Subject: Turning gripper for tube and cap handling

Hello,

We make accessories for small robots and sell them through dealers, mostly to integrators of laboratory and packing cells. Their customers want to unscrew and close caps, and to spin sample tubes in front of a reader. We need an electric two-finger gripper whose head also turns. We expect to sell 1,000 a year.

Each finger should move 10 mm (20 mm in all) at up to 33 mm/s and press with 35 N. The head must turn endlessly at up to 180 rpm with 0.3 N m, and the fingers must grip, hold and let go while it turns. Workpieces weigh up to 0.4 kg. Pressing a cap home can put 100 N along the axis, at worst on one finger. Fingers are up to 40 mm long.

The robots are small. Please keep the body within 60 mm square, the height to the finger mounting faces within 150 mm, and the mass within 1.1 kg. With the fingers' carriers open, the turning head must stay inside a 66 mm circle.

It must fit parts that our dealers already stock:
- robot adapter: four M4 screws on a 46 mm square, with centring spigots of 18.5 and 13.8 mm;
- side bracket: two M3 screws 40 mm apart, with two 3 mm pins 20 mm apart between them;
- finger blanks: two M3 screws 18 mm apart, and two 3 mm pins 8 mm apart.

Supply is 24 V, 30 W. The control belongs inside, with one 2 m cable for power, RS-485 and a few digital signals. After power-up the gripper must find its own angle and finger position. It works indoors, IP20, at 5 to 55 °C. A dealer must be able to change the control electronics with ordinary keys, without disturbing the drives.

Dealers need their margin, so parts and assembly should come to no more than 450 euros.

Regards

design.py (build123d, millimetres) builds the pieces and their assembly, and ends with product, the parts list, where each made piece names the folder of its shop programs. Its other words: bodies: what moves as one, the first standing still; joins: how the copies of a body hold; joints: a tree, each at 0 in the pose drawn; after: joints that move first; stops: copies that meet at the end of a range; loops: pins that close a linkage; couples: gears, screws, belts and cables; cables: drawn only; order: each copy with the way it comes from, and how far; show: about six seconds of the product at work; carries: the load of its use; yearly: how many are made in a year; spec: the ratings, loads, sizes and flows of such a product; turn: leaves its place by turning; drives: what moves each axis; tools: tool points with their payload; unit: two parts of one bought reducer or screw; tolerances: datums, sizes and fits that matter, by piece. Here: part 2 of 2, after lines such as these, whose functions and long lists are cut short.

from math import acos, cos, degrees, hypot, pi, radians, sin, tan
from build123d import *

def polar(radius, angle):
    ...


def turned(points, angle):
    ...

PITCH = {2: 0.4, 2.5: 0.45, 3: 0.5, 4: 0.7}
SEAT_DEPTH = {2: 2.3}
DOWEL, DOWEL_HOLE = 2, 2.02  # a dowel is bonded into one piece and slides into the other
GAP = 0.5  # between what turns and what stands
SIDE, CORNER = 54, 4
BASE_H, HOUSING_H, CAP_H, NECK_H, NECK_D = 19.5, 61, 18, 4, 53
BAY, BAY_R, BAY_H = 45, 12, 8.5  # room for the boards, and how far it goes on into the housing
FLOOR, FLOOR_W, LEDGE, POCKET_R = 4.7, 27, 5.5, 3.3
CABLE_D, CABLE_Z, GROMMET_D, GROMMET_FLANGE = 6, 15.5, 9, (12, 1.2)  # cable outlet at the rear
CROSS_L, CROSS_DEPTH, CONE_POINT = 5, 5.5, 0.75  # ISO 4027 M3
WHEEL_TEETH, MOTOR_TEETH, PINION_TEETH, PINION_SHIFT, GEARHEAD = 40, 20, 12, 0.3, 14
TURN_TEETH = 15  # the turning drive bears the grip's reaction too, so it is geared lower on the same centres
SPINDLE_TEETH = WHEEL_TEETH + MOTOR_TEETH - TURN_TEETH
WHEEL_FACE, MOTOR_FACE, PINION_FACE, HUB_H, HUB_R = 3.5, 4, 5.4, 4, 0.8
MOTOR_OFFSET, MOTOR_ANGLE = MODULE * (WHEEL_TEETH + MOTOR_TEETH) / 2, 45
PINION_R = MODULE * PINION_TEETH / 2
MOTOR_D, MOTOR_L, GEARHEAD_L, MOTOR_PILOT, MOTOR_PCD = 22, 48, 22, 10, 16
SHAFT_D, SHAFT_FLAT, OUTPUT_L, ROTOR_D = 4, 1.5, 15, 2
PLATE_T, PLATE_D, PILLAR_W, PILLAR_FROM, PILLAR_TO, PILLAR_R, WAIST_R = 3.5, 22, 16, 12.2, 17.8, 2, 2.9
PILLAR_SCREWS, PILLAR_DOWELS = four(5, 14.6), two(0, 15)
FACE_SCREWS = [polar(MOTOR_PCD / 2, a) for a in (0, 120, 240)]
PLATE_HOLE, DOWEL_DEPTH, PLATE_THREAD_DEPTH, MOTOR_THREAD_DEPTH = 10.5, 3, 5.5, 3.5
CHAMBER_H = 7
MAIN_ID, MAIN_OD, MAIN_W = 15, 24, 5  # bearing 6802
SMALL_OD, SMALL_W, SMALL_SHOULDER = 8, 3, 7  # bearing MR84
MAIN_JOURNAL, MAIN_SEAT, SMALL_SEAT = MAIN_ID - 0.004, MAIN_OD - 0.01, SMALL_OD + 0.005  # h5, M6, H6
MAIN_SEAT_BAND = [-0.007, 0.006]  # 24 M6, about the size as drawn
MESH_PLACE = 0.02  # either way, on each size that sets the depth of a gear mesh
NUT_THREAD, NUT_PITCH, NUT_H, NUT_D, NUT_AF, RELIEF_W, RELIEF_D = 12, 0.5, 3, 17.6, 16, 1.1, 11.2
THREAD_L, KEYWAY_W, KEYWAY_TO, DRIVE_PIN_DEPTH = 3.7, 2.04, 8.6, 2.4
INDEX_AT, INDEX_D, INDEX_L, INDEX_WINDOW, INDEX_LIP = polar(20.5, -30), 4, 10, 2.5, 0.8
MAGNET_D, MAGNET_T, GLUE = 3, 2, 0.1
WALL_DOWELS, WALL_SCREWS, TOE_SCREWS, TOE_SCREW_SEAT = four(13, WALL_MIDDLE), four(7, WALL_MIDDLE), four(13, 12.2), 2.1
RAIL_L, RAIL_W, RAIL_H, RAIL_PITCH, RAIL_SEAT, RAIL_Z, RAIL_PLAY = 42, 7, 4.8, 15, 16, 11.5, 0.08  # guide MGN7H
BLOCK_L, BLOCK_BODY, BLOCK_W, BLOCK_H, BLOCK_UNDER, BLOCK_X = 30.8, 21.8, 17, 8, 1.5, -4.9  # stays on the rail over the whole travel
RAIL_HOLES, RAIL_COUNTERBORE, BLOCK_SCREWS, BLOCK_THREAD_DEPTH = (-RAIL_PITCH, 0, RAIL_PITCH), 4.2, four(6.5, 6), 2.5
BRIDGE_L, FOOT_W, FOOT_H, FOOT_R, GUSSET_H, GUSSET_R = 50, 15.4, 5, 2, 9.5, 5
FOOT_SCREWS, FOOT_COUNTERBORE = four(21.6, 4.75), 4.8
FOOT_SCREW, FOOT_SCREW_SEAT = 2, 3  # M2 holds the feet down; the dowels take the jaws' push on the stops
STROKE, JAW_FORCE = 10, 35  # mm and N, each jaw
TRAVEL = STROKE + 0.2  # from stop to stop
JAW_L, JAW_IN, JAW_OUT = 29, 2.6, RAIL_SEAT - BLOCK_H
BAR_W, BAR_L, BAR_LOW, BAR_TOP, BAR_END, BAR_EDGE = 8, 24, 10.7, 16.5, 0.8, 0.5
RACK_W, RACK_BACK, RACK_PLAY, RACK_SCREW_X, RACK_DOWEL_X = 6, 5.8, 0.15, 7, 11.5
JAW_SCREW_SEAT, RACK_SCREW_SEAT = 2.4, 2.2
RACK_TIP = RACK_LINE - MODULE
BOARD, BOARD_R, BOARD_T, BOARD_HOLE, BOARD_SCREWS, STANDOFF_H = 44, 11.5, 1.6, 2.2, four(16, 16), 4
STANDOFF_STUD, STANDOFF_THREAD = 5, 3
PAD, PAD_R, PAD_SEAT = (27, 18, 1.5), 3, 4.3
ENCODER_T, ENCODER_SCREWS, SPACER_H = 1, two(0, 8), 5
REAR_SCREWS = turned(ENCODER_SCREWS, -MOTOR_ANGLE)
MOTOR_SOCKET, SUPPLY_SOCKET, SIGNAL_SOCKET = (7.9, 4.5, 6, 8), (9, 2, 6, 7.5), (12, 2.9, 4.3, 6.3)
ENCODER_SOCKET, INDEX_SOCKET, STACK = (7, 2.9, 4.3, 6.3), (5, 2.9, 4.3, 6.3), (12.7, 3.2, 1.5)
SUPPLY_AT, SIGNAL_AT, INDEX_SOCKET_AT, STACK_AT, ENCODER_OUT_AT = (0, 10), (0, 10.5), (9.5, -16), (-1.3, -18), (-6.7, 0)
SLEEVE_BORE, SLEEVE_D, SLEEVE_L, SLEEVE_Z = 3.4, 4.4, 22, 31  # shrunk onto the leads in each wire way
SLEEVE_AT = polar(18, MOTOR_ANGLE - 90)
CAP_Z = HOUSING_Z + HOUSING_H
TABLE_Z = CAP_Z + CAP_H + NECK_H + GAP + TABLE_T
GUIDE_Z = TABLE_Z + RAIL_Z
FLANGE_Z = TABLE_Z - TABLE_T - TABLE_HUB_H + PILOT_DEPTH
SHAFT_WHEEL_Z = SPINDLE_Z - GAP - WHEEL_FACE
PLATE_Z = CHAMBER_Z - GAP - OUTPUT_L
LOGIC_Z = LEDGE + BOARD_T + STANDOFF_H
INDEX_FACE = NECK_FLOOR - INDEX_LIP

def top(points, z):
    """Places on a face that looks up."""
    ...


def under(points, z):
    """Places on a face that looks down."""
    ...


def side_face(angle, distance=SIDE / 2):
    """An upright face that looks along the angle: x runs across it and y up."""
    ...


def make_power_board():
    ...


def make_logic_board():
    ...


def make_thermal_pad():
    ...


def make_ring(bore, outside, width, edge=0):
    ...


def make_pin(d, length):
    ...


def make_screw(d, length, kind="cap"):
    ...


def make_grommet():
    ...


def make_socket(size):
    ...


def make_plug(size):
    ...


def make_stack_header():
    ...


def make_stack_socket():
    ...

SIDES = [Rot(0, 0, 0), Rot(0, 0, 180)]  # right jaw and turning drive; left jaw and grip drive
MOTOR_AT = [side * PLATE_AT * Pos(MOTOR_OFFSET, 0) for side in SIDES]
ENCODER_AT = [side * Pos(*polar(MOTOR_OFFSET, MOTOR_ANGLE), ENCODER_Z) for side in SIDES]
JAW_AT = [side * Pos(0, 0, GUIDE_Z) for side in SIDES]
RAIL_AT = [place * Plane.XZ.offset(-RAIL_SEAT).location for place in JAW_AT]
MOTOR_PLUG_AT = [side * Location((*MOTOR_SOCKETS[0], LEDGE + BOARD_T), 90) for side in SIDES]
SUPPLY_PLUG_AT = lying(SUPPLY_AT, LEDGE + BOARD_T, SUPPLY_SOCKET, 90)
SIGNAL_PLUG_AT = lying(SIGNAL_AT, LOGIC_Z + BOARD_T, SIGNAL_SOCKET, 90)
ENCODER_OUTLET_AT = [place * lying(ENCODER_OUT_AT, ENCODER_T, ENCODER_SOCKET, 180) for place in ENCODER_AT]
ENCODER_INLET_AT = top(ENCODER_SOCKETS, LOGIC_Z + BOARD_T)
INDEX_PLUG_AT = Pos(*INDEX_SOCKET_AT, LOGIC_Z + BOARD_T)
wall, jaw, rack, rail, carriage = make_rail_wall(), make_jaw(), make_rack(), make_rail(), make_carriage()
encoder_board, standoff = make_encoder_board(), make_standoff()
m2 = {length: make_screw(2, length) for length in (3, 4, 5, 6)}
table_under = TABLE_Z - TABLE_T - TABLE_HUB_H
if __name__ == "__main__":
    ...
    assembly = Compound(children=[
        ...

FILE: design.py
        *[place * m2[6] for place in top(FOOT_SCREWS, TABLE_Z + FOOT_H - FOOT_SCREW_SEAT)],  # Bridge screw
        *[side * Pos(0, 0, TABLE_Z) * wall for side in SIDES],  # Rail wall
        *[place * m2[6] for place in under(WALL_SCREWS, table_under + SEAT_DEPTH[2])],  # Wall screw
        *[place * m2[5] for place in under(TOE_SCREWS, table_under + TOE_SCREW_SEAT)],  # Toe screw
        *[place * make_pin(DOWEL, 8) for place in top(WALL_DOWELS, table_under)],  # Wall dowel
        *[place * rail for place in RAIL_AT],  # Rail
        *[place * Pos(x, 0, RAIL_H - SEAT_DEPTH[2]) * m2[5] for place in RAIL_AT for x in RAIL_HOLES],  # Rail screw
        *[place * Pos(BLOCK_X, 0) * carriage for place in RAIL_AT],  # Carriage
        *[place * jaw for place in JAW_AT],  # Jaw
        *[place * Pos(BLOCK_X + x, y, RAIL_SEAT - JAW_IN - JAW_SCREW_SEAT) * m2[5] for place in RAIL_AT for x, y in BLOCK_SCREWS],  # Jaw screw
        *[place * rack for place in JAW_AT],  # Rack
        *[place * Pos(RACK_DOWEL_X, 0, BLOCK_H) * make_pin(DOWEL, 5) for place in RAIL_AT],  # Rack dowel
        *[place * Pos(RACK_SCREW_X, 0, RAIL_SEAT - RACK_TIP - RACK_SCREW_SEAT) * m2[3] for place in RAIL_AT],  # Rack screw

        *[place * Pos(0, 0, -MOTOR_L - GAP - MAGNET_T) * make_ring(ROTOR_D + 0.04, 6, MAGNET_T) for place in MOTOR_AT],  # Encoder magnet
        *[place * encoder_board for place in ENCODER_AT],  # Encoder board
        *[place * hole * make_ring(BOARD_HOLE, 4, SPACER_H) for place in ENCODER_AT for hole in top(ENCODER_SCREWS, ENCODER_T)],  # Encoder spacer
        *[place * hole * make_screw(2, 8, "pan") for place in ENCODER_AT for hole in under(ENCODER_SCREWS, 0)],  # Encoder screw
        Pos(*INDEX_AT, table_under) * make_pin(MAGNET_D, MAGNET_T),  # Index magnet-1
        Pos(*INDEX_AT, CAP_Z + INDEX_FACE - INDEX_L) * make_pin(INDEX_D, INDEX_L),  # Index sensor-1
        Pos(0, 0, LEDGE - PAD[2]) * make_thermal_pad(),  # Thermal pad-1
        Pos(0, 0, LEDGE) * make_power_board(),  # Power board-1
        *[place * standoff for place in top(BOARD_SCREWS, LEDGE + BOARD_T)],  # Standoff
        Pos(0, 0, LOGIC_Z) * make_logic_board(),  # Logic board-1
        *[place * make_screw(2, 4, "pan") for place in top(BOARD_SCREWS, LOGIC_Z + BOARD_T)],  # Board screw
        Pos(*STACK_AT, LEDGE + BOARD_T) * make_stack_header(),  # Stack header-1
        Pos(*STACK_AT, LEDGE + BOARD_T) * make_stack_socket(),  # Stack socket-1
        *[place * make_socket(MOTOR_SOCKET) for place in MOTOR_PLUG_AT],  # Motor socket
        *[place * make_plug(MOTOR_SOCKET) for place in MOTOR_PLUG_AT],  # Motor plug
        SUPPLY_PLUG_AT * make_socket(SUPPLY_SOCKET),  # Supply socket-1
        SUPPLY_PLUG_AT * make_plug(SUPPLY_SOCKET),  # Supply plug-1
        SIGNAL_PLUG_AT * make_socket(SIGNAL_SOCKET),  # Signal socket-1
        SIGNAL_PLUG_AT * make_plug(SIGNAL_SOCKET),  # Signal plug-1
        *[place * make_socket(ENCODER_SOCKET) for place in ENCODER_OUTLET_AT],  # Encoder side socket
        *[place * make_socket(ENCODER_SOCKET) for place in ENCODER_INLET_AT],  # Encoder top socket
        *[place * make_plug(ENCODER_SOCKET) for place in ENCODER_OUTLET_AT + ENCODER_INLET_AT],  # Encoder plug
        INDEX_PLUG_AT * make_socket(INDEX_SOCKET),  # Index socket-1
        INDEX_PLUG_AT * make_plug(INDEX_SOCKET),  # Index plug-1
        side_face(90) * Pos(0, CABLE_Z) * make_grommet(),  # Grommet-1
    ])


def copies(name, first, last=None):
    """copies("Pin", 3) is Pin-1 to Pin-3; copies("Pin", 3, 4) is Pin-3 and Pin-4."""
    return [f"{name}-{k}" for k in (range(first, last + 1) if last else range(1, first + 1))]


def put(names, way=None, travel=30):
    step = {"put": [names] if isinstance(names, str) else names}
    return {**step, "from": way, "travel": travel} if way else step


def thread(d, start, end, male=False, pitch=None):
    return {"male": male, "d": d, "pitch": pitch or PITCH[d], "from": start, "to": end}


def made(name, material, finish, **more):
    return {name: {"folder": name.lower().replace(" ", "_"), "material": material, "finish": finish, **more}}


def connector(name, finish="white plastic"):
    return {"bought": name, "material": "PA6", "finish": finish, "grams": 0.3}


def lead(d, colour, *points, side=SIDES[0]):
    """A lead on the body through (point, direction) pairs."""
    return {"d": d, "finish": f"{colour} plastic",
            "through": [["body", list((side * Pos(p)).position), list((side * Pos(way)).position)] for p, way in points]}


def into(place, size, across=0):
    """Where a lead enters the plug at that place."""
    return (place * Pos(across, 0, size[3])).position, -Plane(place).z_dir


def out_of(place, size):
    point, way = into(place, size)
    return point, -way


def u_turn(start, end, z, way=1):
    """Half a turn of a lead, from the leg that comes up (or down) to the leg that goes back."""
    across = Vector(end) - Vector(start)
    crown = Vector(*start, z) + across / 2 + Vector(0, 0, way * across.length / 2)
    return ((*start, z), (0, 0, way)), (crown, across.normalized()), ((*end, z), (0, 0, -way))


def service_loop(rising, k):
    """The k-th of a bundle's five leads rises in its wire way, and comes down through the sleeve."""
    dx, dy = polar(0.3 * SLEEVE_BORE, 72 * k)
    falling = SLEEVE_AT[0] + dx, SLEEVE_AT[1] + dy
    return *u_turn(rising, falling, SLEEVE_Z + SLEEVE_L), ((*falling, SLEEVE_Z), DOWN)


def wall_fixings(k):
    return [put(copies(name, 2 * k - 1, 2 * k), DOWN) for name in ("Wall dowel", "Wall screw", "Toe screw")]


def guide_steps(k, out):
    """One side of the head: wall, rail, carriage, jaw and rack."""
    inside = (0, -out, 0)
    return {"group": f"guide {k}", "steps": [
        put(f"Rail wall-{k}"), put(f"Rail-{k}", inside), put(copies("Rail screw", 3 * k - 2, 3 * k), inside),
        put(f"Carriage-{k}", (-out, 0, 0), 40),
        {"group": f"jaw {k}", "steps": [put(f"Jaw-{k}"), put(f"Rack dowel-{k}", inside), put(f"Rack-{k}", inside), put(f"Rack screw-{k}", inside)]},
        put(f"@jaw {k}", inside), put(copies("Jaw screw", 4 * k - 3, 4 * k), inside)]}


def servo_steps(k, out):
    """A gearmotor with its encoder."""
    return {"group": f"servo {k}", "steps": [
        put([f"Gearmotor-{k}", f"Gearmotor output-{k}", f"Gearmotor rotor-{k}"]), put(f"Encoder magnet-{k}", DOWN),
        put(copies("Encoder spacer", 2 * k - 1, 2 * k), DOWN),
        {"group": f"encoder {k}", "steps": [put(f"Encoder board-{k}"), put(f"Encoder side socket-{k}", UP)]},
        put(f"@encoder {k}", DOWN), put(copies("Encoder screw", 2 * k - 1, 2 * k), DOWN), put(f"Encoder plug-{k}", (-out, 0, 0))]}


UP, DOWN, REAR, FRONT, RIGHT, LEFT = (0, 0, 1), (0, 0, -1), (0, 1, 0), (0, -1, 0), (1, 0, 0), (-1, 0, 0)
ALUMINIUM, PROFILE_ALUMINIUM, ANODISED = "aluminium 6061-T6", "aluminium 6063-T6", "#55595e anodised"
GEAR_STEEL, TURNING_STEEL = "case-hardening steel 16MnCr5", "free-cutting steel 11SMnPb30"
JAW_STEEL, SPINDLE_STEEL = "stainless steel 303", "alloy steel 42CrMo4"
GEARMOTOR = "brushless servo motor 22 mm, 24 V 15 W, 30 mNm peak, 8000 rpm, with planetary gearbox 14:1"
GUIDE, SMALL_BEARING = "miniature linear guide MGN7H, class H, rail 42 long", "ball bearing MR84ZZ 4x8x3"
TURN_SPUR, GRIP_SPUR = SPINDLE_TEETH / TURN_TEETH, WHEEL_TEETH / MOTOR_TEETH
JAW_RATE = radians(PINION_R)  # jaw travel: mm a degree of the pinion
CAP_DOWELS = turned(PILLAR_DOWELS, MOTOR_ANGLE)
MOTOR_X, MOTOR_Y = polar(MOTOR_OFFSET, MOTOR_ANGLE)
MOTOR_LEAD_Z, INLET_Y = PLATE_Z - MOTOR_L + 2.5, BAY / 2 - GROMMET_FLANGE[1]

product = {
    "name": "Rotary two-finger electric gripper",
    "yearly": 1000,
    "pieces": {
        **made("Base", ALUMINIUM, ANODISED),
        **made("Housing", PROFILE_ALUMINIUM, ANODISED),
        **made("Cap", ALUMINIUM, ANODISED),
        **made("Turntable", ALUMINIUM, ANODISED),
        **made("Rail wall", ALUMINIUM, ANODISED),
        **made("Bridge", ALUMINIUM, ANODISED),
        **made("Motor plate", ALUMINIUM, "aluminium"),
        **made("Jaw", JAW_STEEL, "stainless steel"),
        **made("Rack", GEAR_STEEL, "steel"),
        **made("Spindle", SPINDLE_STEEL, "steel", threads=[thread(NUT_THREAD, (0, 0, 0), (0, 0, THREAD_L - RELIEF_W), True, NUT_PITCH)]),
        **made("Locknut", TURNING_STEEL, "blackened steel", threads=[thread(NUT_THREAD, (0, 0, 0), (0, 0, NUT_H), False, NUT_PITCH)]),
        **made("Shim", TURNING_STEEL, "steel"),
        **made("Spindle wheel", GEAR_STEEL, "steel"),
        **made("Shaft wheel", GEAR_STEEL, "steel"),
        **made("Turn pinion", GEAR_STEEL, "steel"),
        **made("Motor pinion", GEAR_STEEL, "steel"),
        **made("Pinion shaft", GEAR_STEEL, "steel"),
        **made("Power board", "FR4", "green plastic"),
        **made("Logic board", "FR4", "green plastic"),
        **made("Encoder board", "FR4", "green plastic"),
        **made("Thermal pad", "silicone", "#8fa6c4 plastic"),  # ceramic-filled silicone
        "Gearmotor": {"bought": GEARMOTOR, "material": "steel", "finish": "steel", "grams": 74, "threads": [
            *[thread(2, (x, y, 0), (x, y, -MOTOR_THREAD_DEPTH)) for x, y in FACE_SCREWS],
            *[thread(2, (x, y, -MOTOR_L), (x, y, MOTOR_THREAD_DEPTH - MOTOR_L)) for x, y in REAR_SCREWS]]},
        "Gearmotor output": {"bought": GEARMOTOR, "material": "steel", "finish": "steel", "grams": 20},
        "Gearmotor rotor": {"bought": GEARMOTOR, "material": "steel", "finish": "steel", "grams": 11},
        "Rail": {"bought": GUIDE, "material": "stainless steel", "finish": "stainless steel", "grams": 9.2},
        "Carriage": {"bought": GUIDE, "material": "stainless steel", "finish": "blackened steel", "grams": 15,
                     "threads": [thread(2, (x, y, BLOCK_H), (x, y, BLOCK_H - BLOCK_THREAD_DEPTH)) for x, y in BLOCK_SCREWS]},
        "Main outer ring": {"bought": "BEARING 6802"},
        "Main inner ring": {"bought": "BEARING 6802"},
        "Shaft outer ring": {"bought": SMALL_BEARING, "material": "steel", "finish": "steel", "grams": 0.4},
        "Shaft inner ring": {"bought": SMALL_BEARING, "material": "steel", "finish": "steel", "grams": 0.2},
        "Tip bush": {"bought": "solid bronze bush 2x3x3", "material": "phosphor bronze", "finish": "bronze", "grams": 0.1},
        "Cross pin": {"bought": "coiled spring pin ISO 8750 1.5x8", "material": "steel", "finish": "blackened steel", "grams": 0.1},
        "Base screw": {"bought": "ISO4762 M2.5x20"},
        "Plate screw": {"bought": "ISO4762 M2.5x20"},
        "Bridge screw": {"bought": "ISO4762 M2x6", "finish": "blackened steel"},
        "Flange screw": {"bought": "ISO7380 M2.5x6", "finish": "blackened steel"},
        "Wall screw": {"bought": "ISO4762 M2x6"},
        "Toe screw": {"bought": "ISO4762 M2x5"},
        "Rail screw": {"bought": "ISO4762 M2x5", "finish": "blackened steel"},
        "Jaw screw": {"bought": "ISO4762 M2x5"},
        "Motor screw": {"bought": "ISO4762 M2x4"},
        "Rack screw": {"bought": "ISO4762 M2x3"},
        "Encoder screw": {"bought": "ISO7045 M2x8"},
        "Board screw": {"bought": "ISO7045 M2x4"},
        "Cross screw": {"bought": "cone point set screw ISO 4027 M3x5", "material": "steel", "finish": "blackened steel", "grams": 0.2,
                        "threads": [thread(3, (0, 0, 0), (0, 0, (3 - CONE_POINT) / 2 - CROSS_L), True)]},
        "Plate dowel": {"bought": "ISO2338 2x6"},
        "Wall dowel": {"bought": "ISO2338 2x8"},
        "Bridge dowel": {"bought": "ISO2338 2x5"},
        "Flange dowel": {"bought": "ISO2338 2x5"},
        "Rack dowel": {"bought": "ISO2338 2x5"},
        "Drive pin": {"bought": "ISO2338 2x4"},
        "Standoff": {"bought": "hexagon spacer M2 x 4, male and female", "material": "brass", "finish": "brass", "grams": 0.5, "threads": [
            thread(2, (0, 0, 0), (0, 0, -STANDOFF_STUD), True), thread(2, (0, 0, STANDOFF_H), (0, 0, STANDOFF_H - STANDOFF_THREAD))]},
        "Encoder spacer": {"bought": "round spacer 2.2x4x5", "material": "brass", "finish": "brass", "grams": 0.4},
        "Encoder magnet": {"bought": "diametric NdFeB ring magnet 2x6x2", "material": "steel", "finish": "nickel", "grams": 0.4},
        "Index magnet": {"bought": "MAGNET 3x2"},
        "Index sensor": {"bought": "Hall sensor 3.3 V, barrel 4 x 10", "material": "PA6", "finish": "black plastic", "grams": 0.6},
        "Grommet": {"bought": "strain relief grommet, moulded onto the 6 mm cable", "material": "rubber", "finish": "black rubber", "grams": 0.5},
        "Stack header": connector("low-profile pin header, 20 ways, 1.27 pitch", "black plastic"),
        "Stack socket": connector("low-profile pin socket, 20 ways, 1.27 pitch", "black plastic"),
        "Motor socket": connector("connector JST B3B-PH-K, 2 A"),
        "Motor plug": connector("plug JST PHR-3, 2 A"),
        "Supply socket": connector("connector Molex Pico-Lock 205338-0002, 6.5 A", "black plastic"),
        "Supply plug": connector("plug Molex Pico-Lock 205341-0202, 6.5 A", "black plastic"),
        "Signal socket": connector("connector JST SM10B-SRSS-TB"),
        "Signal plug": connector("plug JST SHR-10V-S"),
        "Encoder side socket": connector("connector JST SM05B-SRSS-TB"),
        "Encoder top socket": connector("connector JST BM05B-SRSS-TB"),
        "Encoder plug": connector("plug JST SHR-05V-S"),
        "Index socket": connector("connector JST BM03B-SRSS-TB"),
        "Index plug": connector("plug JST SHR-03V-S"),
    },
    "bodies": {
        "body": ["Base-1"],
        "head": ["Spindle-1", "Shim-1", "Spindle wheel-1", "Drive pin-1", "Locknut-1", "Turntable-1", "Flange dowel-1", "Bridge-1",
                 "Tip bush-1", "Index magnet-1", *copies("Main inner ring", 2), *copies("Shaft outer ring", 2),
                 *copies("Flange screw", 4), *copies("Bridge screw", 4), *copies("Rail wall", 2),
                 *copies("Bridge dowel", 2), *copies("Wall dowel", 4), *copies("Toe screw", 4),
                 *copies("Wall screw", 4), *copies("Rail", 2), *copies("Rail screw", 6)],
        **{name: [f"Jaw-{k}", f"Carriage-{k}", f"Rack-{k}", f"Rack dowel-{k}", f"Rack screw-{k}", *copies("Jaw screw", 4 * k - 3, 4 * k)]
           for k, name in ((1, "right jaw"), (2, "left jaw"))},
        "pinion": ["Pinion shaft-1", *copies("Shaft inner ring", 2)],
        "shaft wheel": ["Shaft wheel-1", "Cross pin-1"],
        "turn output": ["Gearmotor output-1", "Turn pinion-1"],
        "grip output": ["Gearmotor output-2", "Motor pinion-1"],
        **{f"{name} rotor": [f"Gearmotor rotor-{k}", f"Encoder magnet-{k}"] for k, name in ((1, "turn"), (2, "grip"))},
    },
    "joins": [
        # Of all bearing rings only these are tight; the locknut clamps the inner ones, and shoulders carry the thrust
        *[[name, "Cap-1", "press"] for name in copies("Main outer ring", 2)],
        ["Tip bush-1", "Bridge-1", "glue"],
        # The flats of the D-bores drive; retaining compound fills their play and keeps the pinions on their seats
        ["Turn pinion-1", "Gearmotor output-1", "glue"], ["Motor pinion-1", "Gearmotor output-2", "glue"],
        ["Cross pin-1", "Shaft wheel-1", "press"],
        # A weak retaining compound keeps these rings from creeping on the shaft
        *[[name, "Pinion shaft-1", "glue"] for name in copies("Shaft inner ring", 2)],
        # Retaining compound keeps the pins in; they work in shear
        *[[f"Plate dowel-{k}", "Motor plate-1", "glue"] for k in (1, 2)],
        *[[f"Rack dowel-{k}", f"Jaw-{k}", "glue"] for k in (1, 2)],
        *[[name, "Turntable-1", "glue"] for name in copies("Wall dowel", 4) + copies("Bridge dowel", 2)],
        ["Flange dowel-1", "Spindle-1", "glue"], ["Drive pin-1", "Spindle-1", "glue"],
        *[[f"Encoder magnet-{k}", f"Gearmotor rotor-{k}", "glue"] for k in (1, 2)],
        ["Index magnet-1", "Turntable-1", "glue"], ["Index sensor-1", "Cap-1", "glue"],
        *[[name, "Power board-1", "solder"] for name in ("Stack header-1", "Supply socket-1", *copies("Motor socket", 2))],
        *[[name, "Logic board-1", "solder"] for name in ("Stack socket-1", "Signal socket-1", "Index socket-1", *copies("Encoder top socket", 2))],
        *[[f"Encoder side socket-{k}", f"Encoder board-{k}", "solder"] for k in (1, 2)],
        # The plugs hold by small locking ribs, and the supply plug by two side latches
        *[[f"{name} plug-{k}", f"{name} socket-{k}", "press"] for name, k in (("Motor", 1), ("Motor", 2), ("Supply", 1), ("Signal", 1), ("Index", 1))],
        *[[f"Encoder plug-{k}", f"Encoder side socket-{k}", "press"] for k in (1, 2)],
        *[[f"Encoder plug-{k + 2}", f"Encoder top socket-{k}", "press"] for k in (1, 2)],
    ],
    "joints": [
        {"name": "turn", "type": "hinge", "on": "body", "moves": "head", "at": (0, 0, CAP_Z + CAP_H - MAIN_W), "axis": UP},
        {"name": "grip", "type": "slide", "on": "head", "moves": "right jaw", "at": (0, RAIL_SEAT - RAIL_H, GUIDE_Z), "axis": RIGHT, "range": [0, TRAVEL],
         "after": {"turn": 0}},  # the jaws move at any angle of the head, and while it turns
        {"name": "left jaw", "type": "slide", "on": "head", "moves": "left jaw", "at": (0, RAIL_H - RAIL_SEAT, GUIDE_Z), "axis": LEFT, "range": [0, TRAVEL]},
        {"name": "pinion", "type": "hinge", "on": "head", "moves": "pinion", "at": (0, 0, FLANGE_Z - SMALL_W), "axis": UP},
        # The shaft wheel has no bearing in the body: the pinion shaft carries it, and this hinge only counts its turns
        {"name": "shaft wheel", "type": "hinge", "on": "body", "moves": "shaft wheel", "at": (0, 0, PLATE_Z + PLATE_T / 2), "axis": UP},
        *[{"name": f"{name} {part}", "type": "hinge", "on": "body", "moves": f"{name} {part}", "at": (place * Pos(0, 0, z)).position, "axis": UP}
          for name, place in zip(("turn", "grip"), MOTOR_AT) for part, z in (("output", 0), ("rotor", -GEARHEAD_L))],
    ],
    "stops": [{"joint": joint, "at": at, "between": [f"Jaw-{k}", "Bridge-1"]} for k, joint in ((1, "grip"), (2, "left jaw")) for at in (0, TRAVEL)],
    # The shaft wheel turns by the head's angle plus the pinion's angle in the head; the cross pin ties it to the shaft
    "loops": [{"between": ["shaft wheel", "pinion"], "at": (SHAFT_D / 2, 0, SHAFT_WHEEL_Z - HUB_H / 2), "axis": RIGHT}],
    # Both spur meshes, the racks, the tip bush and the carriages get lithium soap grease, NLGI 2, as they go together,
    # and again every six months or million movements
    "couples": [
        {"follows": "turn output", "drive": "turn", "ratio": -TURN_SPUR, "between": ["Turn pinion-1", "Spindle wheel-1"]},
        {"follows": "turn rotor", "drive": "turn output", "ratio": GEARHEAD, "between": ["Gearmotor rotor-1", "Gearmotor output-1"], "unit": True},
        {"follows": "pinion", "drive": "grip", "ratio": -1 / JAW_RATE, "between": ["Pinion shaft-1", "Rack-1"]},
        {"follows": "left jaw", "drive": "pinion", "ratio": -JAW_RATE, "between": ["Rack-2", "Pinion shaft-1"]},
        {"follows": "grip output", "drive": "shaft wheel", "ratio": -GRIP_SPUR, "between": ["Motor pinion-1", "Shaft wheel-1"]},
        {"follows": "grip rotor", "drive": "grip output", "ratio": GEARHEAD, "between": ["Gearmotor rotor-2", "Gearmotor output-2"], "unit": True},
    ],
    # A motor gives 17.9 mN m without pause (15 W at 8000 rpm) and 30 at its peak; either train passes 75%.
    # Turn, 42:1: 0.56 N m without pause, 0.95 at the peak, 7560 rpm at full speed. It needs 0.3 N m for the work
    #   and 0.21 for the reaction of two jaws at 35 N: 0.51 N m, or 16.2 mN m.
    # Grip, 28:1: 0.38 N m without pause. 35 N take 10 mN m while this motor drives, and 5.6 while the head drags it back:
    #   the controller sets the current by the rotor's direction, from a load-cell calibration made turning both ways.
    # The controller limits the output to these ratings; the grip drive pushes both jaws, so its rating is their sum
    "drives": [
        {"joint": "turn", "by": ["Gearmotor-1", "Gearmotor rotor-1"], "rated": 0.3, "peak": 0.3, "speed": 1080, "brake": False},
        {"joint": "grip", "by": ["Gearmotor-2", "Gearmotor rotor-2"], "rated": 2 * JAW_FORCE, "peak": 2 * JAW_FORCE, "speed": 33,
         "brake": False, "with": "turn"},
    ],
    "tools": [{"on": "Jaw-1", "at": (0, 0, GUIDE_Z + BAR_TOP), "payload_kg": 0.4}],
    # Rails
    #   24 V, 1.5 A rated and 3 A peak: from the user's supply by two cores of the cable to power board J1, fuse F1, diode D1
    #     The link behind D1 has 47 uF polymer and 40 uF ceramic, all for 50 V; from 27.5 V, Q1 brakes into R8 (7.5 W)
    #   3.3 V, 0.2 A: from converter U3 on the power board, by the stack header to the logic board and the sensors
    # Loads and inputs
    #   Turning motor, 1.2 A peak: bridge U1 (2.5 A), power board J2 (2 A), three wires
    #   Grip motor, 1.2 A peak: bridge U2 (2.5 A), power board J3 (2 A), three wires
    #   Phase currents, either sign to 1.6 A: two shunts in each bridge, amplifiers U4 and U5, by the stack header
    #   Absolute rotor encoders (SSI): logic board J2 and J3, a five-core lead each. Index sensor: logic board J5, a three-core lead
    #   RS-485, three isolated inputs and three isolated, short-proof outputs: logic board J1, ten cores of the cable
    #   No holding brake and no fan. The cell's stop button cuts the 24 V through its safety relay, and with it both bridges
    #     and the grip force
    "cables": [
        lead(CABLE_D, "black", ((0, SIDE / 2 + 25, CABLE_Z), FRONT), ((0, INLET_Y, CABLE_Z), FRONT)),
        *[lead(1.1, colour, ((x, INLET_Y, CABLE_Z - 2.2), FRONT), into(SUPPLY_PLUG_AT, SUPPLY_SOCKET, -x)) for x, colour in ((1, "red"), (-1, "black"))],
        lead(2.4, "grey", ((0, INLET_Y, CABLE_Z - GAP), FRONT), into(SIGNAL_PLUG_AT, SIGNAL_SOCKET)),
        # The leads below form one rolling loop in each wire way, so the base comes 40 mm off the housing with its plugs in.
        # The loop stays in its way; as the base closes, the stiff sleeve pushes it back up, clear of lip and boards
        *[lead(1, colour, ((MOTOR_X - 1.2 * k, MOTOR_Y - MOTOR_D / 2, MOTOR_LEAD_Z), FRONT), ((MOTOR_X - 1.2 * k, -4.5, 31), UP),
               *service_loop((MOTOR_X - 1.2 * k, -4.5), k + 1), into(MOTOR_PLUG_AT[0], MOTOR_SOCKET, 2 * k), side=side)
          for side in SIDES for k, colour in ((-1, "yellow"), (0, "green"), (1, "blue"))],
        *[lead(1.3, "grey", out_of(ENCODER_OUTLET_AT[1], ENCODER_SOCKET), ((5.5, -9.5, 26.5), (0, 0.2, 1)),
               *service_loop((5.5, -8), 3), into(ENCODER_INLET_AT[1], ENCODER_SOCKET), side=side) for side in SIDES],
        lead(1.3, "grey", ((*INDEX_AT, CAP_Z + INDEX_FACE - INDEX_L), DOWN), ((*INDEX_AT, PLATE_Z), DOWN), ((3, -3, SLEEVE_Z + SLEEVE_L), DOWN),
             *u_turn((3, -3), (3, -12), SLEEVE_Z + 3, -1), *service_loop((3, -12), 4), into(INDEX_PLUG_AT, INDEX_SOCKET)),
        # The sleeves: semi-rigid heat-shrink, shrunk onto each bundle before the housing goes on
        *[lead(SLEEVE_D, "black", ((*SLEEVE_AT, SLEEVE_Z), UP), ((*SLEEVE_AT, SLEEVE_Z + SLEEVE_L), UP), side=side) for side in SIDES],
    ],
    "order": [
        put("Cap-1"), put("Index sensor-1", DOWN), put(["Main outer ring-2", "Main inner ring-2"], UP),
        {"group": "head", "steps": [
            put("Spindle-1"), put(["Shaft outer ring-1", "Shaft inner ring-1"], DOWN), put(["Shaft outer ring-2", "Shaft inner ring-2"], UP),
            put("Flange dowel-1", UP), put("Turntable-1", UP), put(copies("Flange screw", 4), UP), put("Index magnet-1", DOWN),
            put("Pinion shaft-1", UP, 45),
            put(copies("Bridge dowel", 2), UP), put("Bridge-1", UP), put(copies("Bridge screw", 4), UP), put("Tip bush-1", UP),
            guide_steps(1, 1), put("@guide 1", REAR, 45), *wall_fixings(1),
            guide_steps(2, -1), put("@guide 2", FRONT, 45), *wall_fixings(2)]},
        # The spindle slides through the upper bearing; its journal then guides the shim and the lower bearing
        put("@head", UP, 40), put("Shim-1", DOWN), put(["Main outer ring-1", "Main inner ring-1"], DOWN),
        {"put": ["Drive pin-1"], "path": [[6, 0, 0], [0, 0, -30]]},
        put("Spindle wheel-1", DOWN), put("Locknut-1", DOWN), put("Shaft wheel-1", DOWN), put("Cross pin-1", RIGHT),
        {"group": "drives", "steps": [
            put("Motor plate-1"), put(copies("Plate dowel", 2), UP),
            servo_steps(1, 1), put("@servo 1", DOWN), put(copies("Motor screw", 3), UP),
            servo_steps(2, -1), put("@servo 2", DOWN), put(copies("Motor screw", 4, 6), UP),
            put(["Turn pinion-1", "Motor pinion-1"], UP)]},
        put("@drives", DOWN), put(copies("Plate screw", 4), DOWN, 80),
        put("Housing-1", DOWN, 80), put(copies("Cross screw", 2), RIGHT), put(copies("Cross screw", 3, 4), LEFT),
        {"group": "controller", "steps": [
            put("Base-1"), put("Thermal pad-1", UP),
            {"group": "power board", "steps": [put("Power board-1"), put(["Stack header-1", "Supply socket-1", *copies("Motor socket", 2)], UP)]},
            put("@power board", UP), put(copies("Standoff", 4), UP), put("Grommet-1", UP),
            {"put": ["Supply plug-1"], "path": [[0, 5.5, 0], [0, 0, 30]]},
            {"group": "logic board", "steps": [put("Logic board-1"), put("Stack socket-1", DOWN),
                                               put(["Signal socket-1", "Index socket-1", *copies("Encoder top socket", 2)], UP)]},
            put("@logic board", UP), put(copies("Board screw", 4), UP), {"put": ["Signal plug-1"], "path": [[0, 4, 0], [0, 0, 30]]},
            # These plugs hang on their leads from the housing, and go in with the base held just below it
            put([*copies("Motor plug", 2), *copies("Encoder plug", 3, 4), "Index plug-1"], UP)]},
        put("@controller", DOWN), put(copies("Base screw", 4), DOWN),
    ],
    "show": [{"move": {"turn": turn, "grip": grip}, "seconds": seconds}
             for turn, grip, seconds in ((0, STROKE, 0.7), (0, 3, 0.6), (720, 3, 2.2), (720, STROKE, 0.6), (0, 0, 2))],
    # No mesh can be adjusted, so the sizes from the bearings to the motors and to the racks are held close
    "tolerances": {
        "Cap": {"datums": [(*polar(MAIN_OD / 2 + 2, 0), CHAMBER_H), (0, 0, CHAMBER_H + MAIN_W / 2), (*CAP_DOWELS[0], CHAMBER_H + 1)],
                "features": [*[{"at": (0, 0, z), "d": MAIN_SEAT, "size": MAIN_SEAT_BAND} for z in (CHAMBER_H + MAIN_W / 2, CAP_H - MAIN_W / 2)],
                             *[{"at": (x, y, CHAMBER_H + 1), "position": 2 * MESH_PLACE} for x, y in CAP_DOWELS]]},
        "Turntable": {"features": [{"at": (x, y, -1), "position": 2 * MESH_PLACE} for x, y in WALL_DOWELS]},
        "Rail wall": {"features": [{"at": (RAIL_PITCH / 2, RAIL_SEAT, RAIL_Z), "place": MESH_PLACE}]},
        "Jaw": {"features": [{"at": (0, RACK_BACK, 0), "place": MESH_PLACE}]},
        "Rack": {"features": [{"at": (RACK_DOWEL_X, RACK_TIP, RACK_W / 3), "place": MESH_PLACE}]},
    },
    "carries": [{"on": copies("Jaw", 2), "newtons": 100}],
    "spec": {"grams": 1000, "size": [SIDE, SIDE, 141], "volts": 24, "watts": 30, "ip": 20},
}
